**Suction-driven pool floor cleaner: product brief**

**Who and why**
- A maker of above-ground pools will pack the cleaner with its pools. It renews the contract every year on returns and delivery, so the product must work unattended with every pump it sells.
- Owners want a clean floor without standing beside the pool.

**Volume**
- 100,000 a year.

**Supply and fit**
- The pool's filter pump is the only supply: 3,400 to 5,700 L/h.
- Suction is about 0.1 bar in use, and 0.3 bar if a leaf blocks the inlet.
- Hose: 6.5 m long, 32 mm bore, 38 mm over a right-hand helical rib of 5 mm pitch. The owner fits it by hand.

**Targets**
- Travel at least 4 m/min at full flow, and keep moving at the lowest.
- Cover the floor of a round pool up to 4.9 m across, leave walls unaided and not wind up the hose.
- Hold 0.7 L of debris, down to 0.4 mm sand, and keep it when the pump stops.
- Empty without tools; any catch opens with 10 N or less.
- At most 320 × 320 × 300 mm and 3 kg dry, without hose and coupling.

**Loads**
- 60 N lift at the handle.
- 60 N pull by the hose.
- 15 N downward on the debris container, full of water.

**Environment**
- Chlorinated or salted water, sand and full sun.
- It must not mark a vinyl liner.

**Maker**
- A plastics firm with its own moulding, toolroom, machining and assembly. Regular suppliers cover sheet metal, castings, rubber, foam, wire, springs, electronics and fasteners.

The designer's answer:

**What the water can do**

The pump gives 0.95 to 1.58 L/s, and everything that moves must live on that. One option is a flapper that interrupts the flow and makes the cleaner hop. The hose holds 5.2 kg of water (804 mm² × 6.5 m) moving at 2 m/s. Stopping it in 0.2 s takes 52 N, or 0.65 bar, twice the suction I am asked to survive. I choose a turbine that drives wheels and leaves the flow steady.

The water comes up through the floor of the frame by a nozzle of about 47 × 17 mm, so it leaves at 2 m/s, 33 mm from the rotor's axis. Stalled torque is 1.58 kg/s × 2 m/s × 0.033 m = 0.10 N m. At 300 rpm the blades move at 1 m/s, which halves that, and I allow another half for leakage: 0.025 N m. Travel should need about 0.008 N m, an estimate. At the lowest flow the stalled torque is still 0.038 N m.

**Getting from 300 rpm to a crawl**

A vertical rotor under the hose would suit the flow, but it needs a bevel or worm stage to reach the wheels. I lay the rotor across the body, parallel to the axle, so every gear is a spur gear of module 1. The three gear pins lie in one split plane between frame and cover, and their gears are lowered in from above.

The rotor's 12-tooth pinion drives a 24-tooth gear on a cross shaft through a 36-tooth idler. Without the idler the shaft would lie 18 mm from the rotor's axis, inside an 80 mm rotor. With it the distance is 54 mm, and the shaft clears the chamber. At each end a 24-tooth gear turns a 36-tooth wheel with a 12-tooth pinion, which runs in a 120-tooth ring inside the road wheel. The ratio is 2 × 1.5 × 10 = 30, so a 160 mm wheel turns at 10 rpm and covers 5 m/min.

The worst tooth load on the way to the wheels comes when one of them is jammed. The pinion then carries 0.10 × 3 = 0.30 N m, or 50 N at 6 mm radius. Over 5.3 mm of engaged face, with a form factor of 0.25, that is about 38 MPa. Acetal yields at about 65 MPa, so it takes a short jam; creep in a long one must be worked out. It runs in water without grease.

**Leaving the wall**

A cleaner that always curves the same way repeats its circle. Stopping one wheel would turn it, but about that wheel, which swings the body's centre through an arc of 116 mm radius and into the wall. I reverse one wheel instead, so it turns nearly on the spot.

The left wheel carries an 84-tooth sun gear inside its ring. Moving the pinion 6 mm, from 54 to 48 mm off the axle, changes it from ring to sun and reverses the wheel at 14 rpm. The tooth tips it has left are then 4 mm away. The pinion sits on a rocker that swings 11.5° about the cross shaft, so its 36-tooth gear never leaves mesh.

A timer decides when. Six identical 12/30 gears on two pins give 2.5⁶ = 244 to 1, and a cam turns once in 49 s. Its two lobes are unequal and unevenly spaced, so the path does not close. I estimate turns of 195° and 270° between runs of 1.1 and 2 m. The cam moves an arm, and the arm moves the rocker through a spring. If teeth meet tip on tip, the spring gives until they slip in. The arm goes 2.5° further than the rocker, so wear does not reduce the depth of mesh. All turns are anticlockwise, so the swivel's drag tightens the hose coupling.

**Heavy enough to grip, light enough to lift**

ABS and ASA weigh almost the same as water, so a plastic body alone would barely press on its tyres. Two stainless bars of 100 × 20 × 15 mm add about 4 N under water. Two foam blocks sit higher and keep the body upright. I estimate a submerged weight of 5.5 N, which lets the tyres tow 1.2 N against 1 N of hose drag. That is my thinnest margin: the drag must be measured before release, and the ballast enlarged if it is higher.

With only two wheels the body rocks about 9° each way, until a small barrel roller at the nose or tail touches the floor. Soft brushes under the tray bend as it does.

**Keeping the dirt**

Water enters through a 64 × 18 mm opening in the tray, lifts a rubber flap and leaves through a 0.3 mm polyester mesh above. The flap closes when the pump stops. The mesh is moulded into a polypropylene frame whose bars keep the cloth off the nozzle, and the stream presses its rim onto a lip under the frame. The tray averages about 33 mm deep over 160 × 255 mm. Less the inlet and the finger hollows, over 1 L remains.

Snap hooks through the tray's floor would hold the brush holders without screws, but they leave four gaps of about 1.5 × 8.6 mm, and 0.4 mm sand falls through those. Two screws in closed bosses hold each holder instead, their heads sunk into it for all but 0.2 mm, and over 13 mm above the liner while the body is level.

Two acetal levers hold the tray. Each flexes on two legs 6.5 mm wide and 3 mm thick, and moving its barb the needed 2 mm takes an estimated 5 to 6 N at the tab. Full to its rim, the tray holds about 1.2 L below the mesh and 0.45 L above it; with its own 0.3 kg that is about 19 N, or 9.5 N a lever. Friction under that load adds up to 2 N at the tab.

**The hose end**

An acetal swivel turns in the cover's outlet. Its 43.6 mm flange lies under a retainer with a 40.6 mm opening, so 1.5 mm of flange all round takes the pull. Three screws hold the retainer and five hold the cover: 20 N and 12 N each on average. The hose nut has an M34 × 2 thread and an O-ring below, and seven turns of the hose's own thread above. Our moulds have no unscrewing cores, so these threads are turned after moulding.

**Making 100,000**

At this volume nearly all plastic pieces are injection moulded, mostly with walls of 2 to 2.5 mm and draft. Outer skin, tray and wheels are ASA for the sun; frame and cover are ABS. Rocker and cam arm are glass-filled PBT, for stiffness and small water uptake. Pins and axles are 316 stainless wire, cut or headed; the cross shaft is sawn hexagon bar. Flap and thrust washer are die-cut. Hose, mesh, O-ring, washers, screws and the idler's pin are bought. There are no cables.

**Putting it together**

Cam, timer gears and turbine are stacked on their two pins, held by a link, and lowered into the frame as one. Idler and middle shaft gear follow, then cam arm, rocker, cross shaft, wheel pinions and both springs. The cover traps the pins. Ballast, floats, levers and wheels come next, then swivel and retainer, the shells with the handle, and the tray. For service the tray unlatches, and one screw and a cap release each wheel from its axle.

**Check against the brief**

- Size: met. 276 mm wide, about 278 mm long, and 265 mm high over the swivel, within 320 × 320 × 300 mm.
- Mass: met, at an estimated 2.4 kg of the 3 kg allowed.
- Speed: 5 m/min by calculation; to be tested. Whether 0.1 bar drives the full flow through hose and cleaner is still to be calculated. Running at 3,400 L/h: to be tested with a full tray.
- Covering a 4.9 m floor and leaving walls: to be tested. The 6.5 m hose leaves 1.6 m over the pool's width for depth and slack, but the path rests on estimated turns and the thin towing margin.
- Hose winding: the swivel turns without end; its drag is to be tested.
- Debris: room for 0.7 L and a mesh that stops 0.4 mm sand: met. Only about 0.5 L of that room lies below the inlet's rim, so running and restarting with 0.7 L in the tray is to be tested. Keeping it after the pump stops: to be tested, with leaves and with 0.4 mm sand. The inlet is the only opening in the tray's floor, and the flap reaches at least 4 mm past it all round. With no other drain the tray comes out full of water, at about 19 N instead of the brief's 15 N, and the levers must be tested with that weight.
- Emptying: met, without tools, at an estimated 7 to 8 N a lever under a full tray, against 10 N.
- Handle, hose and tray loads: average screw loads are low, but the pull is uneven; to be tested.
- Blocked inlet at 0.3 bar: floor and tray are ribbed for it; their stresses need working out, and both are to be tested.
- Hose fit: the nut's thread matches the hose's 38 mm and 5 mm pitch; the effort by hand is to be tested.
- Liner: soft tyres and brushes and rounded rollers; marking to be tested.
- Volume: moulding suits it, but the yearly hours for turning threads and for assembly aren't worked out yet.
- Water and sun: to be tested. The gears run flooded, so grit finer than the mesh will wear them. The two springs are 304, weaker against chlorine than the 316 elsewhere, and must change to 316. Chlorine and sun also attack acetal, so its grade must be stabilised against both.

One more trade-off and one open fault remain. The cam's load bows the 4 mm turbine pin by an estimated 0.3 mm, so the rotor's necks have 0.7 to 0.8 mm of room and leak a little. The steering springs are sized for a tyre that slips. With the left wheel wedged fast in reverse, 50 N at the pinion's teeth, on an arm of about 24 mm, would push the rocker back with 1.2 N m; the spring holds 0.22 N m, so the pinion jumps from tooth to tooth. The left pinion needs a slip clutch that lets go below 9 N at the teeth (0.22 N m / 24 mm); the model has none yet. A wedged wheel must be tried in both gears, and the teeth checked for wear.

design.py (build123d, millimetres) builds the pieces and their assembly, and ends with product, the parts list, where each made piece names the folder of its shop programs. Its other words: bodies: what moves as one, the first standing still; joins: how the copies of a body hold; joints: a tree, each at 0 in the pose drawn; after: joints that move first; holds_by: the pair that keeps a setting, or hand, or load; lifted: off the floor for this move; stops: copies that meet at the end of a range; couples: gears, screws, belts and cables; followers: pushed along until they touch; rolls: how it runs on the floor; springs: their two ends; order: each copy with the way it comes from, and how far; show: about six seconds of the product at work; comes_out: pulls right out; along: threaded on before the wire is fixed; limbs: a latch, tab or flap that bends as part of its piece; yearly: how many are made in a year; spec: the ratings, loads, sizes and flows of such a product; drives: what moves each axis. Part 1 of 3:

FILE: design.py
"""Suction-driven pool floor cleaner: a water turbine drives two wheels, and a slow cam steers it."""
import math
from functools import cache

from build123d import *


# ---- Main sizes. x runs along the axle, the nose points to -y, +x is the cleaner's left.
AXLE_Z, WHEEL_R = 80, 80
WALL = 2.5
DRAFT = 0.6
LEAN = math.tan(math.radians(DRAFT))
RIM_Z = 76  # lower edge of the shells, and top of the frame's floor
SEAM_X, SEAM_Z, SEAM_GAP = 78.5, 140, 0.6
ARCH_R = 82.5
SCREW_D, PILOT_D, CLEAR_D, BOSS_D = 3.5, 2.8, 3.9, 7.5  # thread-forming screws
SMALL_D, SMALL_PILOT_D, SMALL_CLEAR_D = 2.9, 2.3, 3.3

# ---- Skin. The tail repeats the bumper of the nose
DOME_Z = 89
DOME = [(0, 126.5), (28, 125.3), (52, 122), (70, 117.8), (82, 113), (92, 106.5), (100, 98.5)]  # x, radius
FENDER = [(88, 104.5, 89), (98, 103, 88.5), (108, 100.5, 87), (117, 96.5, 85), (124.5, 91, 82.5), (130, 84.5, 80.5), (133, 78, 79)]  # x, radius, height of the centre
NOSE = [(-136.8, 66), (-134.8, 92), (-131, 118), (-124.5, 143), (-115.5, 167)]  # y, z of the spine's edge, up to its shoulder
BACK = [(-115.5, 167), (-94, 188), (-71, 204), (-45, 213.5), (-8, 217), (22, 215.5), (50, 208.5), (84, 190), (113, 159), (130, 118), (136.8, 66)]
SPINE_X, SPINE_SPREAD, SPINE_CROWN = 33.5, 0.035, 3  # half width at the rim, its growth with height, camber
FLANK_W, FLANK_DEPTH = 12, 17
BADGE, BADGE_LEDGE = [(-122.8, 147), (-114.8, 168)], 0.45  # y, z of the flat on the nose; slope of the ledge under it
BUMPER = [(0, 137.6), (34, 135.3), (78.5, 125.6), (100, 118.5), (116, 109), (126, 94), (130.5, 76)]  # x, y in plan
LEDGE = [(20, 136.5, 80, 0.75), (50, 132, 85.5, 0.9), (78.5, 125, 91, 1), (96, 119, 95.5, 0.76), (110, 112, 99.5, 0.52), (122, 101, 103.5, 0.33), (136, 84, 105.5, 0.2)]  # x; y and z of the edge; slope
BUMPER_DRAFT = 2.5
CORNER = [(94.5, RIM_Z), (128, 99)]  # x, z of the cut-away corner
DECK_Z, DECK_X, DECK_Y, DECK_AT = 221.5, 32, 65, 2
DECK_FLARE = (0.45, 0.85, 0.4)  # to the sides, the nose and the tail, for each mm down
DECK_HOLE_D, WELL_D = 46, 8
DECK_SCREWS = [(-13.5, -36.5), (13.5, -36.5), (0, 43)]
VENT_X, VENT_Y, VENT_Z, VENT_DEPTH, VENT_RISE = (52.5, 73), 75, (121, 130), 2.2, 1.3  # the two shallow panels beside the nose
LAP_X, LAP_Z = 73.5, 118  # the side shells' lip under the centre shell
SIDE_SCREW, BRACKET_Z = (91.5, 107), 84
TOWERS, TOWER_Z = [(side * 64, end * 108) for side in (1, -1) for end in (-1, 1)], 112  # they carry the centre shell
HANDLE_Z, HANDLE_X, HANDLE_SPLAY, HANDLE_WALL, HANDLE_CROWN = 240.5, 33.5, 0.15, 3, 1.5
HANDLE_SIDE = [(84, 246), (131, 246), (107, 160), (18, 160)]  # y, z
HANDLE_SCREW, HANDLE_FOOT_Z = (27, 99), 212

# ---- Wheels
WHEEL_X, TYRE_W, TREAD_DEPTH, TREAD_RIBS = 103, 26, 2.2, 60
TYRE_BORE_R, TYRE_STRETCH, TYRE_KEYS = 73, 1.5, 12  # the rim's seat; the tyre is moulded 2 % under it
RIM_R, RIM_TOP, CROWN_TOP, WHEEL_WALL = 74, 26.5, 34, 2.2  # heights count outward from the wheel's inner face
SPOKES, POCKET_FLOOR = 6, 21.5
POCKET_MOUTH, POCKET_BASE = (16.5, 66, 28), (34, 60, 19)  # radius of the point, outer radius, half angle
CAP_D, CAP_SEAT = 31, 28.5
WEB_AT, HUB_D, WHEEL_SCREW_R = 8, 13, 27
FLOOD_HOLES = [(67.5, 12, 5.5), (53.5, 12, 10), (24, 3, 16)]  # pitch radius, number, diameter: they let air, water and sand out of the wheel
AXLE_D, AXLE_SHANK, COLLAR_D, COLLAR_W = 8, 15, 12, 1.5
END_PLAY = 0.3
AXLE_END = COLLAR_W + CAP_SEAT + 2 * END_PLAY

# ---- Tray
FLOOR_Z = RIM_Z - WALL  # underside of the frame, and rim of the tray
TRAY_X, TRAY_Y, TRAY_END_R, TRAY_CORNER_R, TRAY_WALL, TRAY_DRAFT = 86, 136, 265, 8, 2.3, 1.5
KEEL_Z, HULL_R, HULL_FLAT_X, HULL_RISE = 12, 234, 60, 9
ROLLER_Y, ROLLER_Z, ROLLER_D, ROLLER_W, ROLLER_PIN_D, LUG_X = 116, 26.5, 17, 12, 3, 11.4
LUG_NOSE, LUG_TAIL = [(132, 56), (124.5, 42), (121.2, 26)], [(112.5, 22.6), (100, 26.5), (84, 26), (66, 23.5)]  # y, z
LUG_FLANK, LUG_GAP = [(11, 21), (11.8, 12), (14.8, 5.5), (20, 1.6), (29, -0.6)], 6.5  # x, height over the hull
LUG_CORE = [(9.2, 7.5), (10.8, 7.5), (13, 3.6), (18.5, -0.3), (27, -3), (27, -6), (8.9, -6)]
BRUSH_Y, BRUSH_SEAT_Z, BRUSH_TIP_Y, BRUSH_T = (16, 37), 18.5, 48, 2.5
FINGERS, FINGER_W, FINGER_PITCH, FINGER_R = 6, 9, 14.8, 1.5
HOLDER_Y, HOLDER_W, HOLDER_X, BRUSH_PEG_X, BRUSH_PEG, BRUSH_BOSS_Z = 22.5, 11, 45, 22, (12, 7), 29
INLET_X, INLET_Y, INLET_Z, FLAP_T, FLAP_SCREW = 32, 9, 40, 1, (22, 14)
MESH_Z, MESH_RIM, MESH_T, MESH_FRAME_T, MESH_TAB_X, MESH_TAB_Y = 62, 8, 0.3, 3, 71, 62
MESH_BAR, MESH_BAR_X, MESH_BAR_Y = 3, 28, (22, MESH_TAB_Y, 98)
LIP, GUIDE_X, GUIDE_Y = (5.4, 7.2), (25, 60), (40, 95)  # the lip that the mesh frame seals on, from the tray's outline; ribs that lead the tray onto it
DISH_X, DISH_W, HULL_RIB_H = 68, 36, 8  # room for a finger behind each lever; ribs on the tray's bottom
CATCH_X, CATCH_Y, CATCH_Z, BARB = 89.8, (8, 14), 69.5, 2
LEVER_X, LEVER_T, LEVER_W, LEVER_SCREW = 91, 3, 31.5, (8, 112)
LEVER_ROOT_Z, LEVER_KNEE_Z, LEVER_TIP, LEVER_SWING, FLAP_LIFT = 108, 61.5, (98, 54), 5, 60

# ---- Drive: module 1, 20 degrees
MODULE, SHIFT, BACKLASH = 1, 0.3, 0.2
PINION, IDLER, SHAFT_GEAR, WHEEL_CLUSTER, RING, SUN, TIMER = 12, 36, 24, 36, 120, 84, 30  # teeth
GEAR_Z, SHAFT_Y = 128, -34  # the pins lie in the split between frame and cover
ARM = MODULE * (SHAFT_GEAR + WHEEL_CLUSTER) / 2
IDLER_Y = SHAFT_Y + MODULE * (SHAFT_GEAR + IDLER) / 2
TURBINE_Y = IDLER_Y + MODULE * (IDLER + PINION) / 2
TIMER_Y = TURBINE_Y + MODULE * (PINION + TIMER) / 2
PIN_D, BORE_D, SADDLE_D = 4, 4.25, 4.1
TURBINE_D, TURBINE_W, BLADES, BLADE_ROOT_R, NECK_D = 80, 45, 8, 24, 15
NECK_GAP = 0.8  # round the rotor's necks in the chamber's walls, so that they run free while the cam's load bows the turbine pin
ROTOR_SCREW_R, ROTOR_SEAT = 28.5, 3.6
CHAMBER_R, CHAMBER_X, CHAMBER_WALL, NOZZLE_Y = 41.5, 24, 2, -4.5
NECK_X, PAD_X, GEAR_X, GEAR_W = 27.4, 28.4, 28.8, 6
TIMER_W, TIMER_STEP, TIMER_GEARS = 4.6, 6.2, 6
LINK_X, LINK_T, LINK_W, LINK_TAIL = GEAR_X + TIMER_GEARS * TIMER_STEP + 0.05, 2.5, 9, 12
IDLER_POST_X, TIMER_POST_X = GEAR_X + GEAR_W + 0.4, LINK_X + LINK_T + 0.15  # the travel gears lie on the right, the timer on the left
PIN_FROM_X, IDLER_PIN_L, TIMER_PIN_L, TURBINE_PIN_L, LEAD_IN = 25.2, 22, 46, 136, 0.8
SIDE_X, SIDE_T, BEARING_X = 87, 3, 93  # outer face of the frame's cheeks, and of their bosses
OUTER_GEAR_X = BEARING_X + END_PLAY
SHAFT_AF, JOURNAL_D, JOURNAL_L, SHAFT_RECESS, SHAFT_END_D = 6, 11, 29, 3, 5.6
BUSH_D, BUSH_L, BUSH_FLANGE, BUSH_KEY = 14.4, 7.5, 1.2, (2, 0.8)
CLUSTER_L, CLUSTER_NECK, TAIL_D, TAIL_L = 15, 1.8, 3.4, 17
CRADLE_X = (37.5, 56)  # the middle shaft gear lies here until the shaft is pushed in
COVER_SCREWS = [(33, -14), (-45.5, 8), (-33, 62), (67, 58.5)]
CHEEK_SCREW, CHEEK_LUG_H, CHEEK_RIB_H = (SIDE_X + 0.5, TURBINE_Y + 8.5), 15, 5.5  # it holds the cover down beside the turbine pin, which the cam's falling flanks lift
COVER_T, COVER_BACK_Y, COVER_PEG_X, COVER_RIB_H = 3, 69, 14, 9
FLOOR_RIB_Y, FLOOR_RIB_Z, FLOOR_RIB_T = 45, 96, 1.8  # with the ribs under the cross shaft and the floats, they bear 0.3 bar on the floor when a leaf shuts the inlet
BALLAST, BALLAST_Y, BALLAST_Z, BALLAST_SCREW_X, BALLAST_HOLE_D = (100, 20, 15), 107, 87, 38, 4  # with the floats: 5.5 N under water, upright, and grip for 1.2 N of hose drag
TRIM_FLOAT, TRIM_Y, TRIM_Z, TRIM_POST_X, TRIM_POST_D = (90, 21, 22), 82, 133, 20, 9.5

# ---- Steering
# The left wheel reverses, so the cleaner turns anticlockwise, and the swivel's drag tightens the hose and its nut.
CAM_X, CAM_W, CAM_BASE_R, CAM_SOCKET, CAM_BOSS_D = 73.8, 5, 25, 6, 18.4
CAM_LOBES, CAM_RISE, CAM_FALL = [(0, 2), (135, 13)], 26, 16  # start and dwell of each lobe, the even rise to it and the fall from it, in degrees
CAM_ARM_X, PLATE_T, FOLLOWER_ARM, FOLLOWER_D, FOLLOWER_W, STUD_D = 79.8, 3.5, 42, 13, 6.5, 7
FOLLOWER_GAP, OVERTRAVEL = 1, 2.5  # mm clear of the cam in forward gear; degrees that the arm goes on after the rocker has met its stop in reverse
ROCKER_X, ROCKER_BOSS_D, PIVOT_D, PIVOT_END_X, PIVOT_PLAY = SIDE_X + END_PLAY, 9, 18.8, 47, 0.2
SPRING_ARM, SPRING_D, SPRING_WIRE, SPRING_COILS, SPRING_FITTED, SPRING_FREE, SPIGOT_H = 34, 9.6, 0.8, 8, 24, 34, 2.5

# ---- Swivel and hose
OUTLET_Z, OUTLET_D, POST_Z = 194, 44, 198
SWIVEL_D, SWIVEL_BORE, SWIVEL_RIB_D, SWIVEL_RIBS, SWIVEL_RIB_STEP, SWIVEL_TURN = 35, 27, 39.6, 4, 34, -53
FLANGE_D, FLANGE_T, SPIGOT_D, SPIGOT_L, THRUST_T, THRUST_BORE = 43.6, 2.6, 32, 9, 1, 32.8
NUT_Z, NUT_L, NUT_STEP, NUT_WAIST, NUT_D, FLUTES = 245, 64, 21, 28, (40, 44.5), 8
THREAD_D, THREAD_PITCH, RELIEF_W, SEAL_D, SEAL_CORD, SEAL_SEAT = 34, 2, 3, 30.3, 2.4, 4  # M34 x 2 with an O-ring in its relief
HOSE_D, HOSE_PITCH, HOSE_DEPTH, HOSE_WALL, HOSE_LEAN, HOSE_RIBS, HOSE_GRIP = 38, 5, 2.5, 0.6, 11.5, 26, 36.5
FLOAT_D, FLOAT_L, FLOAT_AT, FLOAT_THROAT, FLOAT_SEAM = 68, 61, -8, 18, 0.4


def corner_angle(a, b, opposite):
    return math.degrees(math.acos((a * a + b * b - opposite * opposite) / (2 * a * b)))


def polar(centre, radius, angle):
    return centre[0] + radius * math.cos(math.radians(angle)), centre[1] + radius * math.sin(math.radians(angle))


def bearing(a, b):
    return math.degrees(math.atan2(b[1] - a[1], b[0] - a[0]))


# Places of the axes as (y, z); angles run from +y toward +z.
AXLE, SHAFT, TURBINE = (0, AXLE_Z), (SHAFT_Y, GEAR_Z), (TURBINE_Y, GEAR_Z)
FORWARD_ANGLE, REVERSE_ANGLE = (bearing(SHAFT, AXLE) - corner_angle(ARM, math.dist(SHAFT, AXLE), MODULE * teeth / 2) for teeth in (RING - PINION, SUN + PINION))
SHIFT_ANGLE = REVERSE_ANGLE - FORWARD_ANGLE
CLUSTER = polar(SHAFT, ARM, FORWARD_ANGLE)
FOLLOWER_ANGLE = corner_angle(FOLLOWER_ARM, TURBINE_Y - SHAFT_Y, CAM_BASE_R + FOLLOWER_GAP + FOLLOWER_D / 2)
FOLLOWER = polar(SHAFT, FOLLOWER_ARM, FOLLOWER_ANGLE)
CAM_ARM_SWING = SHIFT_ANGLE + OVERTRAVEL
CAM_LOBE_R = math.dist(polar(SHAFT, FOLLOWER_ARM, FOLLOWER_ANGLE + CAM_ARM_SWING), TURBINE) - FOLLOWER_D / 2
SPRING_X = CAM_ARM_X + PLATE_T / 2
RETURN_SPRING = [(SHAFT_Y - SPRING_ARM, GEAR_Z - SPRING_FITTED), (SHAFT_Y - SPRING_ARM, GEAR_Z)]  # its ends on the frame and on the cam arm
SHIFT_SPRING = [(SHAFT_Y + end * SPRING_FITTED / 2, GEAR_Z + SPRING_ARM) for end in (-1, 1)]  # its ends on the rocker and on the cam arm
TRAVEL_RATIO = SHAFT_GEAR / PINION * WHEEL_CLUSTER / SHAFT_GEAR * RING / PINION  # 30: 300 rpm give 5 m/min; the cam turns once in 244 turns, 49 s


# ================================================================ Shared shapes
def slab(x0=-300, x1=300, y0=-300, y1=300, z0=-100, z1=500):
    return Solid.make_box(x1 - x0, y1 - y0, z1 - z0, Plane(origin=(x0, y0, z0)))


def peg(d, start, end, draft=DRAFT):
    """A round boss or hole: d across at start, and wider by its draft toward end."""
    start, end = Vector(start), Vector(end)
    length, plane = (end - start).length, Plane(start, z_dir=end - start)
    return Solid.make_cone(d / 2, d / 2 + length * math.tan(math.radians(draft)), length, plane) if draft else Solid.make_cylinder(d / 2, length, plane)


def post(d, z0, z1, at=(0, 0), draft=DRAFT):
    return peg(d, (*at, z0), (*at, z1), draft)


def rib(x0, x1, y0, y1, z0, z1, draft=DRAFT):
    """An upright wall or pocket: its size holds at z0, and it widens by its draft toward z1."""
    (x0, x1), (y0, y1) = sorted((x0, x1)), sorted((y0, y1))
    grow = abs(z1 - z0) * math.tan(math.radians(draft))
    return Solid.make_loft([Wire.make_polygon([(x0 - g, y0 - g, z), (x1 + g, y0 - g, z), (x1 + g, y1 + g, z), (x0 - g, y1 + g, z)]) for g, z in ((0, z0), (grow, z1))], ruled=True)


def turned(outline):
    """A body of revolution about z from points (radius, z)."""
    return Solid.revolve(Face(Wire.make_polygon([(r, 0, z) for r, z in outline])), 360, Axis.Z)


def across(outline, x0, x1):
    """A prism along x from points (y, z)."""
    return Solid.extrude(Face(Wire.make_polygon([(x0, y, z) for y, z in outline])), (x1 - x0, 0, 0))


def along(outline, y0, y1):
    """A prism along y from points (x, z)."""
    return Solid.extrude(Face(Wire.make_polygon([(x, y0, z) for x, z in outline])), (0, y1 - y0, 0))


def on_axis(x, centre, way=1, turn=0.0):
    """A piece's z along the axle (way: +1 or -1), with its x turned from +y toward +z."""
    return Plane((x, *centre), x_dir=(0, *polar((0, 0), 1, turn)), z_dir=(way, 0, 0)).location


def inset(points, depth):
    """The points of a curve, moved by depth to the right of its run."""
    out = []
    for k, (u, v) in enumerate(points):
        (a, b), (c, d) = points[max(k - 1, 0)], points[min(k + 1, len(points) - 1)]
        run = math.hypot(c - a, d - b)
        out.append((u + depth * (d - b) / run, v - depth * (c - a) / run))
    return out


def both_sides(half):
    return [(-u, v) for u, v in half[:0:-1]] + half


@cache
def teeth(count, shift, inner=False):
    """Outline of an involute gear with a tooth on +x; inner: the room inside a ring gear."""
    pitch_r, pressure = MODULE * count / 2, math.radians(20)
    base = pitch_r * math.cos(pressure)
    root, tip = (pitch_r + MODULE * (shift + k) for k in ((-0.9, 1.25) if inner else (-1.25, 1)))
    thick = MODULE * (math.pi / 2 + 2 * shift * math.tan(pressure)) + (BACKLASH if inner else -BACKLASH) / 2

    def flank(r, k, side):
        roll = math.acos(min(base / r, 1))
        half = thick / (2 * pitch_r) + math.tan(pressure) - pressure - math.tan(roll) + roll
        return Vector(r * math.cos(2 * math.pi * k / count + side * half), r * math.sin(2 * math.pi * k / count + side * half))

    foot, edges = max(root, base), []
    waist = (foot + tip) / 2
    for k in range(count):
        edges.append(Edge.make_three_point_arc(*(flank(r, k, -1) for r in (foot, waist, tip))))
        edges.append(Edge.make_line(flank(tip, k, -1), flank(tip, k, 1)))
        edges.append(Edge.make_three_point_arc(*(flank(r, k, 1) for r in (tip, waist, foot))))
        gap = [flank(foot, k, 1), *([flank(root, k, 1), flank(root, k + 1, -1)] if foot > root + 0.05 else []), flank(foot, k + 1, -1)]
        edges += [Edge.make_line(a, b) for a, b in zip(gap, gap[1:])]
    return Face(Wire(edges))


def toothed(count, shift, z0, z1):
    return Solid.extrude(teeth(count, shift), (0, 0, z1 - z0)).moved(Location((0, 0, z0)))


def webbed(count, shift, width, hub_d):
    """A gear with its rim and hub joined by a web 2.2 thick."""
    rim, deep = MODULE * (count / 2 + shift - 3.5), (width - 2.2) / 2
    with BuildPart() as gear:
        add(toothed(count, shift, 0, width))
        for face, floor in ((0, deep), (width, width - deep)):
            add(turned([(hub_d / 2, face), (rim, face), (rim - 0.3, floor), (hub_d / 2 + 0.3, floor)]), mode=Mode.SUBTRACT)
    return gear.part


def bore(d, z0, z1, lead=0.4):
    """A bearing bore with a lead-in at both ends."""
    return turned([(0, z0), (d / 2 + lead, z0), (d / 2, z0 + lead), (d / 2, z1 - lead), (d / 2 + lead, z1), (0, z1)])


# ================================================================ Skin
@cache
def dome(depth=0.0):
    """The dome's body, depth under its skin."""
    line = inset(both_sides(DOME), depth)
    with BuildPart() as body:
        with BuildSketch(Plane.XZ):
            with BuildLine():
                arc = Spline([(x, DOME_Z - r) for x, r in line])
                Polyline(arc @ 1, (line[-1][0], DOME_Z), (line[0][0], DOME_Z), arc @ 0)
            make_face()
        revolve(axis=Axis((0, 0, DOME_Z), (1, 0, 0)))
    return body.part


@cache
def fender(depth=0.0):
    line = inset([row[:2] for row in FENDER], depth)
    return Solid.make_loft([Wire.make_circle(r, Plane((x, 0, row[2]), x_dir=(0, 0, -1), z_dir=(1, 0, 0))) for (x, r), row in zip(line, FENDER)])


def spine_section(share, more, depth):
    """The spine's side outline at a share of its half width, and so much more to the side."""
    nose, back = inset(NOSE, depth), inset(BACK, depth)
    nose[-1] = back[0] = inset([NOSE[-2], NOSE[-1], BACK[1]], depth * 1.02)[1]
    nose[0], back[-1] = (nose[0][0], NOSE[0][1]), (back[-1][0], NOSE[0][1])
    nose, back = ([Vector(share * (SPINE_X + SPINE_SPREAD * (z - RIM_Z)) + more, y, z) for y, z in line] for line in (nose, back))
    return Wire([Edge.make_spline(nose, parameters=list(range(len(nose)))), Edge.make_spline(back, parameters=list(range(len(back)))), Edge.make_line(back[-1], nose[0])])


@cache
def spine(depth=0.0):
    """The raised band from nose to tail, with sloping flanks and a flat for the badge."""
    pull_in = 0.45 * depth
    edges = [spine_section(s, -s * pull_in, depth) for s in (-1, 1)]
    with BuildPart() as body:
        add(Solid.make_loft([edges[0], spine_section(0, 0, depth - SPINE_CROWN), edges[1]]))
        for s, edge in zip((-1, 1), edges):
            add(Solid.make_loft([edge, spine_section(s, s * (FLANK_W - pull_in), depth + FLANK_DEPTH)], ruled=True))
        (y0, z0), (y1, z1) = inset(BADGE, depth)
        with BuildSketch(Plane.YZ):
            Polygon((y0, z0 - depth / 2), (2 * y1 - y0, 2 * z1 - z0), (y0 - 12, 2 * z1 - z0), (y0 - 12, z0 - 12 * BADGE_LEDGE - depth / 2), align=None)
        extrude(amount=60, both=True, mode=Mode.SUBTRACT)
    return body.part


def bumper_plan(depth, z):
    line = [Vector(x, y, z) for x, y in inset(both_sides(BUMPER), depth + (z - RIM_Z) * math.tan(math.radians(BUMPER_DRAFT)))]
    other = [Vector(-p.X, -p.Y, z) for p in line]
    steps = [0, *[sum(math.dist(a, b) for a, b in zip(both_sides(BUMPER), both_sides(BUMPER)[1:k + 2])) for k in range(len(line) - 1)]]
    return Wire([Edge.make_spline(line, parameters=steps), Edge.make_line(line[-1], other[0]), Edge.make_spline(other, parameters=steps), Edge.make_line(other[-1], line[0])])


@cache
def bumper(depth=0.0):
    """The band round the shells' lower edge with its sloping ledge, for the left half, from x = 20 outward."""
    sections = []
    for x, y, z, slope in LEDGE:
        z -= depth * math.hypot(1, slope, 0.3)
        half = [(y + 12, 50), (y + 12, z - 12 * slope), (y - 30, z + 30 * slope)]
        sections.append(Wire.make_polygon([(x, u, v) for u, v in half + [(-u, v) for u, v in half[::-1]]]))
    return Solid.make_loft([bumper_plan(depth, 62), bumper_plan(depth, 125)]) & Solid.make_loft(sections)


def oval(down, depth):
    """The deck's outline so far below its top."""
    side, nose, tail = (flare * down for flare in DECK_FLARE)
    a, b, y = DECK_X + side - 1.1 * depth, DECK_Y + (nose + tail) / 2 - 1.3 * depth, DECK_AT + (tail - nose) / 2
    turns = [2 * math.pi * k / 24 + math.pi / 2 for k in range(24)]
    full = [(abs(math.cos(t)) ** 2.7 + abs(math.sin(t)) ** 2.7) ** (-1 / 2.7) for t in turns]
    return Wire([Edge.make_spline([Vector(a * f * math.cos(t), y + b * f * math.sin(t), DECK_Z - down) for t, f in zip(turns, full)], periodic=True, parameters=list(range(25)))])


@cache
def deck(depth=0.0):
    with BuildPart() as body:
        add(Solid.make_loft([oval(down, depth) for down in (36, depth)], ruled=True))
        if not depth:
            fillet(body.edges().sort_by(Axis.Z)[-1], 3)
    return body.part


@cache
def centre_body(depth=0.0):
    with BuildPart() as body:
        add(dome(depth))
        add(spine(depth))
        add(bumper(depth))
        add(bumper(depth).mirror(Plane.YZ))
        add(deck(depth))
    return body.part


@cache
def side_body(depth=0.0):
    with BuildPart() as body:
        add(dome(depth) & slab(x0=60))
        add(fender(depth))
        add(bumper(depth) & slab(x0=60))
    return body.part


@cache
def under_rim():
    """All that lies under the shells' lower edge."""
    (x0, z0), (x1, z1) = CORNER
    with BuildPart() as body:
        with BuildSketch(Plane.XZ):
            Polygon((-200, z0), (-200, -60), (200, -60), (200, z0 + (200 - x0) * (z1 - z0) / (x1 - x0)), (x0, z0), align=None)
        extrude(amount=200, both=True)
        with BuildSketch(Plane.YZ.offset(x0 + 6)):
            with Locations((0, AXLE_Z)):
                Circle(ARCH_R)
        extrude(amount=100)
    return body.part


def beyond_seam(offset):
    """All that lies to the left of the seam, moved out by offset; the seam leans outward by the draft."""
    return along([(SEAM_X + offset + LEAN * (z - SEAM_Z), z) for z in (-100, 500)] + [(300, 500), (300, -100)], -300, 300)


def vent(side, wall=0.0):
    """One of the shallow panels in the dome; it grows shallower toward the top. Grown by the wall, it is the bulge behind it."""
    (x0, x1), (z0, z1), y = (VENT_X[0] - wall, VENT_X[1] + wall), (z - wall for z in VENT_Z), wall - VENT_Y
    rows = [[(x0 + 1, -135, z0), (x1 - 1, -135, z1), (x1 - 1, y + 1, z1), (x0 + 1, y + 1, z0)], [(x0 - 1, -135, 200), (x1 + 1, -135, 200), (x1 + 1, y + 3, 200), (x0 - 1, y + 3, 200)]]
    return Solid.make_loft([Wire.make_polygon([(side * x, y, z) for x, y, z in row]) for row in rows], ruled=True) - dome(VENT_DEPTH + wall).moved(Location((0, 0, VENT_RISE)))


def make_centre_shell():
    with BuildPart() as shell:
        add(centre_body())
        add(centre_body(WALL), mode=Mode.SUBTRACT)
        add([beyond_seam(-SEAM_GAP / 2), beyond_seam(-SEAM_GAP / 2).mirror(Plane.YZ)], mode=Mode.SUBTRACT)
        add(slab(z0=RIM_Z), mode=Mode.INTERSECT)
        for side in (-1, 1):
            add(vent(side, 2) & dome(1) & slab(-LAP_X + 0.5, LAP_X - 0.5))
            add(vent(side), mode=Mode.SUBTRACT)
            at = (side * HANDLE_SCREW[0], HANDLE_SCREW[1])  # hollow posts for the handle
            add(post(12, HANDLE_FOOT_Z, 160, at) - spine(WALL / 2))
            add(post(7.8, HANDLE_FOOT_Z - WALL, 150, at), mode=Mode.SUBTRACT)
            add(post(CLEAR_D, HANDLE_FOOT_Z - WALL, HANDLE_FOOT_Z, at, 0), mode=Mode.SUBTRACT)
        add([post(BOSS_D - 0.6, TOWER_Z, 150, at) & dome(VENT_DEPTH) for at in TOWERS])
        add([post(PILOT_D - 0.3, TOWER_Z + 18, TOWER_Z, at) for at in TOWERS], mode=Mode.SUBTRACT)
        for at in DECK_SCREWS:
            add(post(WELL_D + 3.6, POST_Z + WALL, DECK_Z - 1, at))
            add(post(WELL_D - 0.4, POST_Z + 2 * WALL, DECK_Z + 1, at), mode=Mode.SUBTRACT)
            add(post(CLEAR_D, POST_Z, DECK_Z, at, 0), mode=Mode.SUBTRACT)
        add(post(DECK_HOLE_D, DECK_Z - 5, DECK_Z + 1, draft=0), mode=Mode.SUBTRACT)
    return shell.part


@cache
def make_left_shell():
    edge = SEAM_GAP / 2
    with BuildPart() as shell:
        add(side_body())
        add(side_body(WALL), mode=Mode.SUBTRACT)
        add(beyond_seam(edge), mode=Mode.INTERSECT)
        add(under_rim(), mode=Mode.SUBTRACT)
        lip = (dome(WALL + 0.3) & slab(LAP_X, SEAM_X + 5, z0=LAP_Z)) + (dome(1) & beyond_seam(edge) & slab(z0=LAP_Z))
        add(lip - beyond_seam(edge + 2) - dome(WALL + 2))
        for end in (-1, 1):
            at = (SIDE_SCREW[0], end * SIDE_SCREW[1])
            add(post(BOSS_D, BRACKET_Z, 125, at) & side_body(WALL / 2))
            add(post(PILOT_D - 0.3, BRACKET_Z + 16, BRACKET_Z, at), mode=Mode.SUBTRACT)
    return shell.part


def make_right_shell():
    with BuildPart() as shell:
        add(make_left_shell())
        mirror(about=Plane.YZ, mode=Mode.REPLACE)
    return shell.part


@cache
def handle_body(depth=0.0):
    """The handle's arch, drawn through from front to back."""
    x, top = HANDLE_X - depth, HANDLE_Z - depth
    foot = x + HANDLE_SPLAY * (top - 150)
    with BuildPart() as body:
        with BuildSketch(Plane.XZ) as arch:
            with BuildLine():
                Polyline((x, top), (foot, 150), (-foot, 150), (-x, top))
                ThreePointArc((-x, top), (0, top + HANDLE_CROWN), (x, top))
            make_face()
            fillet(arch.vertices().group_by(Axis.Y)[-1], 5 - depth)
        extrude(amount=-160)
    return body.part


def make_handle():
    with BuildPart() as handle:
        add(handle_body())
        add(handle_body(HANDLE_WALL), mode=Mode.SUBTRACT)
        add(across(HANDLE_SIDE, -60, 60), mode=Mode.INTERSECT)
        add(spine(-0.4), mode=Mode.SUBTRACT)
        add(dome(-0.4), mode=Mode.SUBTRACT)
        x, y = HANDLE_SCREW
        for side in (-1, 1):
            boss = post(BOSS_D, HANDLE_FOOT_Z, 250, (side * x, y)) + rib(side * x, side * 45, y - 0.8, y + 0.8, HANDLE_FOOT_Z, 250)
            add(boss & handle_body(HANDLE_WALL / 2))
            add(post(PILOT_D - 0.5, HANDLE_Z - 2.5, HANDLE_FOOT_Z, (side * x, y)), mode=Mode.SUBTRACT)
    return handle.part


# ================================================================ Wheels: the axis is z, outward from the inner face
def wheel_face(depth):
    """All that lies so deep under the wheel's shallow cone of a face."""
    return turned([(0, -1), (RIM_R, -1), (RIM_R, RIM_TOP - depth), (CAP_D / 2, CROWN_TOP - depth), (0, CROWN_TOP - depth)])


def wheel_pocket(grow):
    """A pocket between two spokes; grown by the wall, it is the bulge behind it."""
    slope = (CROWN_TOP - RIM_TOP) / (RIM_R - CAP_D / 2)
    mouth = Plane((0, 0, CROWN_TOP + slope * CAP_D / 2 + 0.2 - grow), x_dir=(1, 0, -slope), z_dir=(slope, 0, 1))
    with BuildPart() as pocket:
        for (point, outer, half), plane, round_by in ((POCKET_BASE, Plane.XY.offset(POCKET_FLOOR - grow), (4, 5)), (POCKET_MOUTH, mouth, (1.5, 6))):
            with BuildSketch(plane) as outline:
                with BuildLine():
                    Polyline(polar((0, 0), outer, -half), (point, 0), polar((0, 0), outer, half))
                    ThreePointArc(polar((0, 0), outer, half), (outer, 0), polar((0, 0), outer, -half))
                make_face()
                fillet(outline.vertices().sort_by(Axis.X)[1:], round_by[1])
                fillet(outline.vertices().sort_by(Axis.X)[0], round_by[0])
                if grow:
                    offset(amount=0.55 * grow)
        loft(ruled=True)
    return pocket.part


def make_wheel():
    lip, inside, seat, hole = TYRE_W - 2, TYRE_BORE_R - WHEEL_WALL, CAP_D / 2 + 0.5, HUB_D / 2 + 0.1
    with BuildPart() as wheel:
        with BuildSketch(Plane.XZ) as section:
            Polygon((hole, CAP_SEAT - WHEEL_WALL), (seat + 2, CAP_SEAT - WHEEL_WALL), (seat + 2.2, CROWN_TOP - WHEEL_WALL - 0.25), (inside - 0.3, RIM_TOP - WHEEL_WALL + 0.1), (inside, 2), (TYRE_BORE_R - 0.6, 2),
                    (TYRE_BORE_R - 0.22, 3), (TYRE_BORE_R, lip), (RIM_R, lip), (RIM_R, RIM_TOP), (seat + 0.2, CROWN_TOP), (seat, CAP_SEAT), (hole, CAP_SEAT), align=None)
            fillet(section.vertices().group_by(Axis.X)[-1].sort_by(Axis.Y)[-1], 1.2)
        revolve(axis=Axis.Z)
        with PolarLocations(0, TYRE_KEYS):
            add(rib(TYRE_BORE_R - 1, TYRE_BORE_R + 0.6, -1, 1, 4, lip))
        bulge, pocket = wheel_pocket(WHEEL_WALL) & wheel_face(1), wheel_pocket(0)
        add([bulge.rotate(Axis.Z, 360 * (k + 0.5) / SPOKES) for k in range(SPOKES)])
        bosses = [polar((0, 0), WHEEL_SCREW_R, 120 * k) for k in range(3)]  # for the wheel gear
        add([post(BOSS_D - 0.5, WEB_AT + WALL, CROWN_TOP, at) & wheel_face(1.4) for at in bosses])
        add([pocket.rotate(Axis.Z, 360 * (k + 0.5) / SPOKES) for k in range(SPOKES)], mode=Mode.SUBTRACT)
        add([post(PILOT_D - 0.3, CROWN_TOP - 4.2, WEB_AT + WALL, at) for at in bosses], mode=Mode.SUBTRACT)
    return wheel.part


def make_wheel_gear():
    """Ring for forward and sun for reverse, with the wheel's bush and the tyre's inner flange"""
    ring_r, sun_r, back = MODULE * RING / 2 + 3.6, MODULE * SUN / 2 - 3.6, WEB_AT + WALL
    with BuildPart() as gear:
        add(turned([(ring_r - 0.5, WEB_AT), (ring_r - 0.5, 0), (RIM_R, 0), (RIM_R, 2), (ring_r + 0.2, 2), (ring_r, back), (HUB_D / 2 + 0.05, back), (HUB_D / 2 - 0.1, CAP_SEAT - 0.5), (HUB_D / 2 - 0.6, CAP_SEAT),
                    (0, CAP_SEAT), (0, 0), (HUB_D / 2, 0), (HUB_D / 2 + 0.15, WEB_AT)]))
        ring = Face(Wire.make_circle(ring_r - 0.5), [teeth(RING, SHIFT, inner=True).outer_wire()])
        sun = Face(teeth(SUN, -SHIFT).outer_wire(), [Wire.make_circle(sun_r)])
        extrude([ring, sun], WEB_AT, dir=(0, 0, 1))
        r, middle = AXLE_D / 2 + 0.1, CAP_SEAT / 2  # the bush's bore is straight in the middle and drafted toward its ends
        add(turned([(0, 0), (r + 0.45, 0), (r + 0.05, 0.4), (r, middle - 7), (r, middle + 7), (r + 0.05, CAP_SEAT - 0.4), (r + 0.45, CAP_SEAT), (0, CAP_SEAT)]), mode=Mode.SUBTRACT)
        with PolarLocations(WHEEL_SCREW_R, 3):
            Cylinder(CLEAR_D / 2, 40, mode=Mode.SUBTRACT)
        for pitch_r, count, d in FLOOD_HOLES:
            with PolarLocations(pitch_r, count, 180 / count):
                Cylinder(d / 2, 40, mode=Mode.SUBTRACT)
    return gear.part


def make_tyre():
    """Stretched onto the rim between the wheel's lip and the wheel gear's flange, and keyed against turning."""
    base, seat, lip = WHEEL_R - TREAD_DEPTH, TYRE_BORE_R - TYRE_STRETCH, TYRE_W - 2
    with BuildPart() as tyre:
        add(turned([(RIM_R + 0.1, 0), (WHEEL_R - 0.8, 0), (WHEEL_R, 2), (WHEEL_R - 0.3, TYRE_W - 3), (base + 0.6, TYRE_W), (RIM_R + 0.1, TYRE_W), (RIM_R + 0.1, lip), (seat, lip), (seat - 0.23, 2), (RIM_R + 0.1, 2)]))
        for z, deep, wide in ((0, 0, 0), (TYRE_W, 0.3, 0.3)):
            with BuildSketch(Plane.XY.offset(z)):
                Polygon((base + 0.3 - deep, -1.1 - wide), (WHEEL_R + 1, -2.2 - wide), (WHEEL_R + 1, 2.2 + wide), (base + 0.3 - deep, 1.1 + wide), align=None)
        groove = loft(ruled=True, mode=Mode.PRIVATE)
        with PolarLocations(0, TREAD_RIBS):
            add(groove, mode=Mode.SUBTRACT)
        with PolarLocations(0, TYRE_KEYS):
            add(rib(seat - 1, TYRE_BORE_R + 0.7, -1.1, 1.1, 2, lip), mode=Mode.SUBTRACT)
    return tyre.part


def make_hub_cap():
    top, r = CROWN_TOP - CAP_SEAT - END_PLAY, CAP_D / 2
    with BuildPart() as cap:
        add(turned([(2.2, 0), (7.6, 0), (7.9, top - 2), (r - 2.1, top - 2), (r - 1.9, 0), (r, 0), (r - 0.1, top - 0.5), (r - 0.6, top), (6.4, top), (5.6, 2.2), (2.2, 2.2)]))
    return cap.part


def make_axle():
    """Knurled into the frame below its collar, tapped M4 at its end."""
    r, end = AXLE_D / 2, AXLE_END
    with BuildPart() as axle:
        add(turned([(0, -AXLE_SHANK), (r - 0.6, -AXLE_SHANK), (r, 1 - AXLE_SHANK), (r, 0), (COLLAR_D / 2, 0), (COLLAR_D / 2, COLLAR_W), (r, COLLAR_W), (r, end - 0.5), (r - 0.5, end),
                    (2, end), (2, end - 10), (1.65, end - 10), (1.65, end - 13), (0, end - 14)]))
    return axle.part


# ================================================================ Tray
@cache
def tray_plan(depth):
    with BuildSketch() as plan:
        Rectangle(2 * (TRAY_X - depth), 300)
        for end in (-1, 1):
            with Locations((0, end * (TRAY_END_R - TRAY_Y))):
                Circle(TRAY_END_R - depth, mode=Mode.INTERSECT)
        fillet([v for v in plan.vertices() if abs(v.X) > 1], max(TRAY_CORNER_R - depth, 1.5))
    return plan.sketch.face()


def tray_band(depth, z0, z1, draft=0.0):
    """The tray's outline at z0, drawn up or down to z1 and narrowing by its draft."""
    with BuildPart() as band:
        if draft:
            loft([tray_plan(depth).moved(Location((0, 0, z0))), tray_plan(depth + abs(z1 - z0) * math.tan(math.radians(draft))).moved(Location((0, 0, z1)))], ruled=True)
        else:
            extrude(tray_plan(depth).moved(Location((0, 0, z0))), abs(z1 - z0), dir=(0, 0, z1 - z0))
    return band.part


HULL_AXIS = Plane((0, 0, KEEL_Z + HULL_R), x_dir=(0, 0, 1), z_dir=(1, 0, 0))


@cache
def hull(depth=0.0):
    r, slope = HULL_R - depth, HULL_RISE / (TRAY_X - HULL_FLAT_X)
    flat = HULL_FLAT_X - depth * slope / 2
    with BuildPart() as body:
        barrel = turned([(0, -100), (r - (100 - flat) * slope, -100), (r, -flat), (r, flat), (r - (100 - flat) * slope, 100), (0, 100)])
        add(barrel.moved(HULL_AXIS.location))
        add(tray_band(depth, FLOOR_Z, 5, TRAY_DRAFT), mode=Mode.INTERSECT)
        walls = [f for f in body.faces() if abs(f.normal_at().Z) < 0.1]
        fillet([e for f in walls for e in f.edges() if e.bounding_box().max.Z < FLOOR_Z - 5], 5 - depth)
    return body.part


@cache
def lug(side, end, core=False):
    """One of the hollow lugs that carry a roller; its flank blends into the hull."""
    with BuildPart() as body:
        with BuildSketch(Plane.XZ):
            with BuildLine():
                if core:
                    Polyline([(side * x, KEEL_Z - h) for x, h in LUG_CORE], close=True)
                else:
                    flank = Spline([(side * x, KEEL_Z - h) for x, h in LUG_FLANK])
                    Polyline(flank @ 1, (side * LUG_FLANK[-1][0], KEEL_Z + 2), (side * LUG_GAP, KEEL_Z + 2), (side * (LUG_GAP + 0.4), KEEL_Z - LUG_FLANK[0][1]), flank @ 0)
            make_face()
        revolve(axis=Axis(HULL_AXIS.origin, (end, 0, 0)), revolution_arc=40)
        with BuildSketch(Plane.YZ):
            with BuildLine():
                nose = Spline([(end * (y - 2.6 * core), z) for y, z in LUG_NOSE])
                tail = Spline([(end * y, z + 2.4 * core) for y, z in LUG_TAIL])
                TangentArc(nose @ 1, tail @ 0, tangent=nose % 1)
                Polyline(tail @ 1, (end * LUG_TAIL[-1][0], LUG_NOSE[0][1]), nose @ 0)
            make_face()
        extrude(amount=40, both=True, mode=Mode.INTERSECT)
    return body.part


def dish(side, grow=0.0):
    """The hollow in the tray's side behind a lever; grown by the wall, it is the bulge inside."""
    with BuildPart() as hollow:
        with BuildSketch(Plane.XY.offset(MESH_Z - TRAY_WALL + grow)):
            with Locations((side * (DISH_X + DISH_W / 2 + 3), 0)):
                RectangleRounded(DISH_W + 6 + 2 * grow, DISH_W + 2 * grow, 12 + grow)
        extrude(amount=-55, taper=-TRAY_DRAFT)
    return hollow.part


def brush_seat(end, grow=0.0):
    return rib(-HOLDER_X - 2 - grow, HOLDER_X + 2 + grow, end * (BRUSH_Y[0] - grow), end * (BRUSH_Y[1] + grow), BRUSH_SEAT_Z + grow, 8, 2)


def make_tray():
    with BuildPart() as tray:
        add(hull())
        add([lug(side, end) for side in (-1, 1) for end in (-1, 1)])
        add(hull(TRAY_WALL), mode=Mode.SUBTRACT)
        add([lug(side, end, True) for side in (-1, 1) for end in (-1, 1)], mode=Mode.SUBTRACT)
        inside = [rib(-INLET_X - 2, INLET_X + 2, -INLET_Y - 2, INLET_Y + 2, INLET_Z, 5)]  # the inlet's chimney
        for side in (-1, 1):
            inside.append(post(6, INLET_Z, 5, (side * FLAP_SCREW[0], FLAP_SCREW[1])))
            for end in (-1, 1):
                inside.append(post(6, BRUSH_BOSS_Z, 5, (side * BRUSH_PEG_X, end * HOLDER_Y)))
                inside += [rib(side * (TRAY_X - 9), side * TRAY_X, end * y - 0.6, end * y + 0.6, MESH_Z, 5) for y in (MESH_TAB_Y, 105)]
        inside += [brush_seat(end, TRAY_WALL) for end in (-1, 1)] + [dish(side, TRAY_WALL) for side in (-1, 1)]
        over_ribs = peg(2 * (HULL_R - TRAY_WALL - HULL_RIB_H), (-TRAY_X, 0, KEEL_Z + HULL_R), (TRAY_X, 0, KEEL_Z + HULL_R), 0)
        inside += [rib(side * MESH_BAR_X - 0.5, side * MESH_BAR_X + 0.5, end * BRUSH_Y[1], end * (TRAY_Y + 1), MESH_Z, 5) - over_ribs for side in (-1, 1) for end in (-1, 1)]
        add(inside[0].fuse(*inside[1:]) & hull(1))
        add([brush_seat(end) for end in (-1, 1)] + [dish(side) for side in (-1, 1)], mode=Mode.SUBTRACT)
        add(rib(-INLET_X, INLET_X, -INLET_Y, INLET_Y, INLET_Z, 5), mode=Mode.SUBTRACT)
        for side in (-1, 1):
            add(post(SMALL_PILOT_D - 0.4, INLET_Z - 20, INLET_Z, (side * FLAP_SCREW[0], FLAP_SCREW[1])), mode=Mode.SUBTRACT)
            for end in (-1, 1):
                # The holders' screw holes are closed at the top, so that no sand falls through the floor
                add(post(SMALL_PILOT_D - 0.1, BRUSH_BOSS_Z - TRAY_WALL, BRUSH_SEAT_Z, (side * BRUSH_PEG_X, end * HOLDER_Y)), mode=Mode.SUBTRACT)
                add(rib(side * (TRAY_X - 1.5), side * CATCH_X, end * CATCH_Y[0], end * CATCH_Y[1], CATCH_Z, FLOOR_Z))
        for end in (-1, 1):
            for d, x in ((ROLLER_PIN_D - 0.04, -20), (5.2, LUG_X)):
                add(peg(d, (x, end * ROLLER_Y, ROLLER_Z), (20, end * ROLLER_Y, ROLLER_Z), 0), mode=Mode.SUBTRACT)
    return tray.part


def make_roller():
    r, w = ROLLER_D / 2, ROLLER_W / 2
    with BuildPart() as roller:
        with BuildSketch(Plane.XZ):
            with BuildLine():
                ThreePointArc((r - 2.2, -w), (r, 0), (r - 2.2, w))
                Polyline((r - 2.2, w), (0, w), (0, -w), (r - 2.2, -w))
            make_face()
        revolve(axis=Axis.Z)
        for side in (-1, 1):  # cored from both sides
            add(turned([(3.2, side * w), (5.2, side * w), (5, side * 1.2), (3.4, side * 1.2)]), mode=Mode.SUBTRACT)
        add(bore(ROLLER_PIN_D + 0.3, -w, w, 0.3), mode=Mode.SUBTRACT)
    return roller.part


ROLLER_PIN = [(0, -2 * LUG_X), (ROLLER_PIN_D / 2 - 0.4, -2 * LUG_X), (ROLLER_PIN_D / 2, 0.6 - 2 * LUG_X), (ROLLER_PIN_D / 2, 0), (2.4, 0), (2.4, 0.7), (1.8, 1.2), (0, 1.2)]  # radius, z


def make_roller_pin():
    """Headed, and knurled under the head."""
    with BuildPart() as pin:
        add(turned(ROLLER_PIN))
    return pin.part


BRUSH_UNDER = BRUSH_SEAT_Z - BRUSH_T
BRUSH_SIDE = [(BRUSH_Y[0] + 1, BRUSH_UNDER), (BRUSH_Y[1] - 7.5, BRUSH_UNDER), (BRUSH_TIP_Y - 2.2, 0), (BRUSH_TIP_Y, 0), (BRUSH_Y[1] - 6.3, BRUSH_SEAT_Z), (BRUSH_Y[0] + 1, BRUSH_SEAT_Z)]  # y, z


def make_brush():
    half = ((FINGERS - 1) * FINGER_PITCH + FINGER_W) / 2
    with BuildPart() as brush:
        add(across(BRUSH_SIDE, -TRAY_X, TRAY_X))
        with BuildSketch(Plane.XZ) as comb:
            Rectangle(2 * half, BRUSH_SEAT_Z + 1, align=(Align.CENTER, Align.MIN))
            with GridLocations(FINGER_PITCH, 0, FINGERS - 1, 1):
                RectangleRounded(FINGER_PITCH - FINGER_W, 2 * (BRUSH_UNDER - 2), FINGER_R, mode=Mode.SUBTRACT)
            fillet(comb.vertices().group_by(Axis.Y)[0], FINGER_R)
        extrude(amount=-60, mode=Mode.INTERSECT)
        with Locations(*[(side * BRUSH_PEG_X, HOLDER_Y, BRUSH_UNDER) for side in (-1, 1)]):
            Box(BRUSH_PEG[0] + 0.2, BRUSH_PEG[1] + 0.2, 10, mode=Mode.SUBTRACT)
    return brush.part


HOLDER_Z = BRUSH_UNDER - 2.2


def make_brush_holder():
    """Two keys locate the brush; a screw through each draws it onto the tray, with its head in a well."""
    half_x, half_y = (w / 2 for w in BRUSH_PEG)
    with BuildPart() as holder:
        add(slab(0.4 - HOLDER_X, HOLDER_X - 0.4, HOLDER_Y - HOLDER_W / 2, HOLDER_Y + HOLDER_W / 2, HOLDER_Z, BRUSH_UNDER))
        for side in (-1, 1):
            x = side * BRUSH_PEG_X
            add(slab(x - half_x, x + half_x, HOLDER_Y - half_y, HOLDER_Y + half_y, BRUSH_UNDER, BRUSH_SEAT_Z))
            add([post(6.1, BRUSH_UNDER, HOLDER_Z, (x, HOLDER_Y)), post(SMALL_CLEAR_D, HOLDER_Z, BRUSH_SEAT_Z, (x, HOLDER_Y), 0)], mode=Mode.SUBTRACT)
    return holder.part


FLAP_X, FLAP_Y, FLAP_R = INLET_X + 4, (-INLET_Y - 4, FLAP_SCREW[1] + 6), 3

def make_flap():
    """Lifts in the stream, and shuts the debris in when the pump stops"""
    with BuildPart() as flap:
        with BuildSketch(Plane.XY.offset(INLET_Z)):
            with Locations((0, sum(FLAP_Y) / 2)):
                RectangleRounded(2 * FLAP_X, FLAP_Y[1] - FLAP_Y[0], FLAP_R)
            with Locations(*[(side * FLAP_SCREW[0], FLAP_SCREW[1]) for side in (-1, 1)]):
                Circle(SMALL_CLEAR_D / 2, mode=Mode.SUBTRACT)
        extrude(amount=FLAP_T)
    return flap.part


MESH_EDGE = TRAY_WALL + 0.6


def make_mesh():
    with BuildPart() as mesh:
        add(tray_band(MESH_EDGE + 3, 0, MESH_T))
    return mesh.part


@cache
def mesh_grid():
    """A rim with bars that keep the cloth off the nozzle, and four tabs to lift it by."""
    with BuildPart() as grid:
        with BuildSketch():
            add(tray_plan(MESH_EDGE))
            add(tray_plan(MESH_EDGE + MESH_RIM), mode=Mode.SUBTRACT)
            with GridLocations(2 * MESH_BAR_X, 0, 2, 1):
                Rectangle(MESH_BAR, 2 * TRAY_Y)
            with Locations(*[(0, end * y) for y in MESH_BAR_Y for end in (-1, 1)]):
                Rectangle(2 * TRAY_X, MESH_BAR)
            with GridLocations(2 * (MESH_TAB_X + 4), 2 * MESH_TAB_Y, 2, 2):
                RectangleRounded(10, 21, 2)
            add(tray_plan(MESH_EDGE), mode=Mode.INTERSECT)
        extrude(amount=MESH_FRAME_T)
        add([rib(side * MESH_TAB_X, side * (MESH_TAB_X + 1.8), end * MESH_TAB_Y - 9, end * MESH_TAB_Y + 9, FLOOR_Z - MESH_Z - 1, MESH_FRAME_T) for side in (-1, 1) for end in (-1, 1)])
    return grid.part


def make_mesh_frame():
    """Lies on ribs in the tray; the stream presses its rim onto the frame's lip all round"""
    with BuildPart() as frame:
        add(mesh_grid())
        add(make_mesh(), mode=Mode.SUBTRACT)
    return frame.part


BARB_Z = CATCH_Z - 0.3  # room to latch; the suction draws the tray up against the frame
LEVER_TOP, LEVER_KNEE = LEVER_SCREW[1] + 5, (LEVER_X + LEVER_T / 2, LEVER_KNEE_Z)
LEVER_SIDE = [(LEVER_X, LEVER_TOP), (LEVER_X, BARB_Z), (CATCH_X - BARB, BARB_Z), (CATCH_X - BARB, BARB_Z - 0.8), (LEVER_X, BARB_Z - 6.5), (LEVER_X, LEVER_KNEE_Z),
              (LEVER_X + LEVER_T, LEVER_KNEE_Z), (LEVER_X + LEVER_T, LEVER_TOP)]  # x, z


def make_lever():
    tip = LEVER_TIP[1] - LEVER_T / 2
    with BuildPart() as lever:
        with BuildSketch(Plane.XZ):
            Polygon(*LEVER_SIDE, align=None)
            SlotCenterPoint([(a + b) / 2 for a, b in zip(LEVER_KNEE, LEVER_TIP)], LEVER_TIP, LEVER_T)
        extrude(amount=LEVER_W, both=True)
        with BuildSketch(Plane.YZ) as blade:
            with Locations((0, tip - 0.2)):
                Rectangle(LEVER_W, LEVER_TOP - tip + 0.2, align=(Align.CENTER, Align.MIN))
            fillet(blade.vertices().group_by(Axis.Y)[0], 9)
            fillet(blade.vertices().group_by(Axis.Y)[-1], 5)
            with Locations((0, 87.5)):
                RectangleRounded(18.5, 31, 6, mode=Mode.SUBTRACT)
            with Locations(*[(side * LEVER_SCREW[0], LEVER_SCREW[1]) for side in (-1, 1)]):
                Circle(SMALL_CLEAR_D / 2, mode=Mode.SUBTRACT)
        extrude(amount=110, mode=Mode.INTERSECT)
    return lever.part


# ================================================================ Frame and turbine cover
def drum(r, x, z0, z1, draft=DRAFT):
    """The turbine's room of radius r between z0 and z1, x to each side at z0."""
    return peg(2 * r, (-40, *TURBINE), (40, *TURBINE), 0) & rib(-x, x, -60, 100, z0, z1, draft)


PIN_END_X = -PIN_FROM_X - IDLER_PIN_L
PIN_SPANS = [(IDLER_Y, PIN_END_X - 0.2, 0.2 - PIN_FROM_X), (TIMER_Y, PIN_FROM_X - 0.2, PIN_FROM_X + TIMER_PIN_L + 0.2), (TURBINE_Y, PIN_END_X - 0.2, PIN_END_X + TURBINE_PIN_L + 0.2)]  # y, from x, to x


def pin_seats():
    """Saddles of the three gear pins, and the openings for the turbine's necks."""
    return [peg(SADDLE_D, (x0, y, GEAR_Z), (x1, y, GEAR_Z), 0) for y, x0, x1 in PIN_SPANS] + [peg(NECK_D + 2 * NECK_GAP, (-PAD_X, TURBINE_Y, GEAR_Z), (PAD_X, TURBINE_Y, GEAR_Z), 0)]


def lead_ins():
    """Chamfers on the frame's saddles, and on the walls that the gears are lowered between."""
    foot, mouth = SADDLE_D / 2 - 0.5, SADDLE_D / 2 + LEAD_IN
    flares = [across([(y - mouth, GEAR_Z), (y - foot, GEAR_Z - mouth + foot), (y + foot, GEAR_Z - mouth + foot), (y + mouth, GEAR_Z)], x0, x1) for y, x0, x1 in PIN_SPANS]
    gaps = [(0.1 - CHAMBER_X, CHAMBER_X - 0.1, TURBINE_Y, 13), (-IDLER_POST_X - 0.1, 0.1 - PAD_X, (IDLER_Y + TURBINE_Y) / 2, 20), (PAD_X - 0.1, TIMER_POST_X + 0.1, TIMER_Y, 7), (CAM_X, SIDE_X - SIDE_T - 0.1, TURBINE_Y, 7)]
    return flares + [rib(x0, x1, y - half, y + half, GEAR_Z - LEAD_IN, GEAR_Z, 45) for x0, x1, y, half in gaps]


def shift_slot():
    """The slot in the left cheek; its ends stop the rocker in forward and in reverse gear."""
    with BuildPart() as slot:
        with BuildSketch(Plane.YZ.offset(SIDE_X + 1)):
            with BuildLine() as path:
                CenterArc(SHAFT, ARM, FORWARD_ANGLE, SHIFT_ANGLE)
            SlotArc(path.line.edge(), ROCKER_BOSS_D + 0.4)
        extrude(amount=-SIDE_T - 3)
    return slot.part


def pivot_d(x):
    """The rocker's tapered hub, so far to the left."""
    return PIVOT_D - 2 * LEAN * (ROCKER_X - x)


def bearing_wall(x0, x1, centre, r):
    """Stands on the floor, and has a round top about its bore."""
    y, z = centre
    return rib(x0, x1, y - r, y + r, z + r, RIM_Z) & (peg(2 * r, (x0 - 2, y, z), (x1 + 2, y, z), 0) + rib(x0 - 2, x1 + 2, y - r, y + r, z, RIM_Z))


CHEEK = [(-61.5, RIM_Z), (-61, 112), (-46, GEAR_Z), (46, GEAR_Z), (68, 90), (68.5, RIM_Z)]  # y, z
AXLE_SEAT_X = WHEEL_X - END_PLAY - COLLAR_W


def cheek(side):
    """A side wall of the frame with the bosses on its outside."""
    def boss(d, x, at):
        return peg(d, (side * x, *at), (side * (SIDE_X - 1), *at))

    with BuildPart() as wall:
        add(across(CHEEK, side * 80, side * SIDE_X))
        add(peg((PIVOT_D if side > 0 else BUSH_D) + 6, (side * 80, *SHAFT), (side * SIDE_X, *SHAFT), 0))
        add(rib(-SIDE_X + SIDE_T + 0.5, SIDE_X - SIDE_T - 0.5, -100, 100, RIM_Z, 150), mode=Mode.SUBTRACT)
        add(boss(AXLE_D + 8, AXLE_SEAT_X, AXLE) & slab(z0=FLOOR_Z))
        gusset = [(SIDE_X - 1, 1.1, 21), (AXLE_SEAT_X - 1, 0.9, 6)]  # x, half thickness, height
        add(Solid.make_loft([Wire.make_polygon([(side * x, y, AXLE_Z + z) for y, z in ((-t, 5), (t, 5), (t, h), (-t, h))]) for x, t, h in gusset], ruled=True))
        add([boss(6.2, LEVER_X, (end * LEVER_SCREW[0], LEVER_SCREW[1])) for end in (-1, 1)])
        if side < 0:
            add([boss(BUSH_D + 4.6, BEARING_X - BUSH_FLANGE, SHAFT), boss(ROCKER_BOSS_D, BEARING_X, CLUSTER)])
        else:  # the lug for the cover's screw
            (x, y), foot = CHEEK_SCREW, GEAR_Z - CHEEK_LUG_H
            with BuildSketch(Plane.XY.offset(GEAR_Z)):
                SlotCenterPoint((x - 2, y), (x, y), BOSS_D)
            lug = extrude(amount=-CHEEK_LUG_H - 1, mode=Mode.PRIVATE)
            add(lug & along([(x - 2, foot - 0.2), (x + 4, foot), (x + 4, GEAR_Z), (x - 2, GEAR_Z)], -100, 100))
    return wall.part


def cheek_pilot():
    return post(PILOT_D - 0.3, GEAR_Z - CHEEK_LUG_H + 2, GEAR_Z, CHEEK_SCREW)


def cheek_holes(side):
    def hole(d, x0, x1, at):
        return peg(d, (side * x0, *at), (side * x1, *at), 0)

    inner = SIDE_X - SIDE_T - 1
    holes = [hole(AXLE_D - 0.08, AXLE_SEAT_X - AXLE_SHANK - 0.5, AXLE_SEAT_X, AXLE)] + [hole(SMALL_PILOT_D, inner, LEVER_X, (end * LEVER_SCREW[0], LEVER_SCREW[1])) for end in (-1, 1)]
    if side > 0:  # one core pin forms both of the rocker's bearings, in line
        return holes + [peg(pivot_d(PIVOT_END_X - 1) + PIVOT_PLAY, (PIVOT_END_X - 1, *SHAFT), (SIDE_X, *SHAFT)), shift_slot()]
    return holes + [hole(BUSH_D + 0.2, inner, BEARING_X, SHAFT), keyway().moved(on_axis(BUSH_FLANGE - BEARING_X, SHAFT, -1, -90)), hole(TAIL_D - 0.04, BEARING_X - TAIL_L - 1, BEARING_X, CLUSTER)]


def keyway():
    """Room for a bush's key; z = 0 under its flange."""
    half = BUSH_KEY[0] / 2 + 0.15
    return slab(0, BUSH_D / 2 + BUSH_KEY[1] + 0.15, -half, half, -3.3, BUSH_FLANGE)


def trim_core(at):
    return turned([(0, FLOOR_Z), (4.9, FLOOR_Z), (4.3, TRIM_Z - 2.5), (2.9, TRIM_Z - 1.5), (2.7, TRIM_Z + 14), (0, TRIM_Z + 14)]).moved(Location(at))


def tower_core(at):
    return post(7.4, TOWER_Z - WALL, FLOOR_Z, at, 1)


def boss_core(at):
    return post(3.6, GEAR_Z - 17, FLOOR_Z, at)


def pocket_vent():
    """Lets the air out of the hollow under the turbine's room, toward the hose."""
    back = TURBINE_Y + CHAMBER_R
    return rib(-2.5, 2.5, back - 3.4, back - 0.9, GEAR_Z - 32, GEAR_Z)


def bracket_wall(side, y):
    """Stands on the floor's edge and leans outward by its draft."""
    rows = [(0, 5.7, RIM_Z), (0.1, 5.6, BRACKET_Z)]
    return Solid.make_loft([Wire.make_polygon([(side * (SIDE_X + out - t), y + end * half, z) for t, end in ((0, -1), (0, 1), (WALL, 1), (WALL, -1))]) for out, half, z in rows], ruled=True)


def floor_rib(x0, x1, y, top=FLOOR_RIB_Z):
    return rib(x0, x1, y - FLOOR_RIB_T / 2, y + FLOOR_RIB_T / 2, top, RIM_Z)
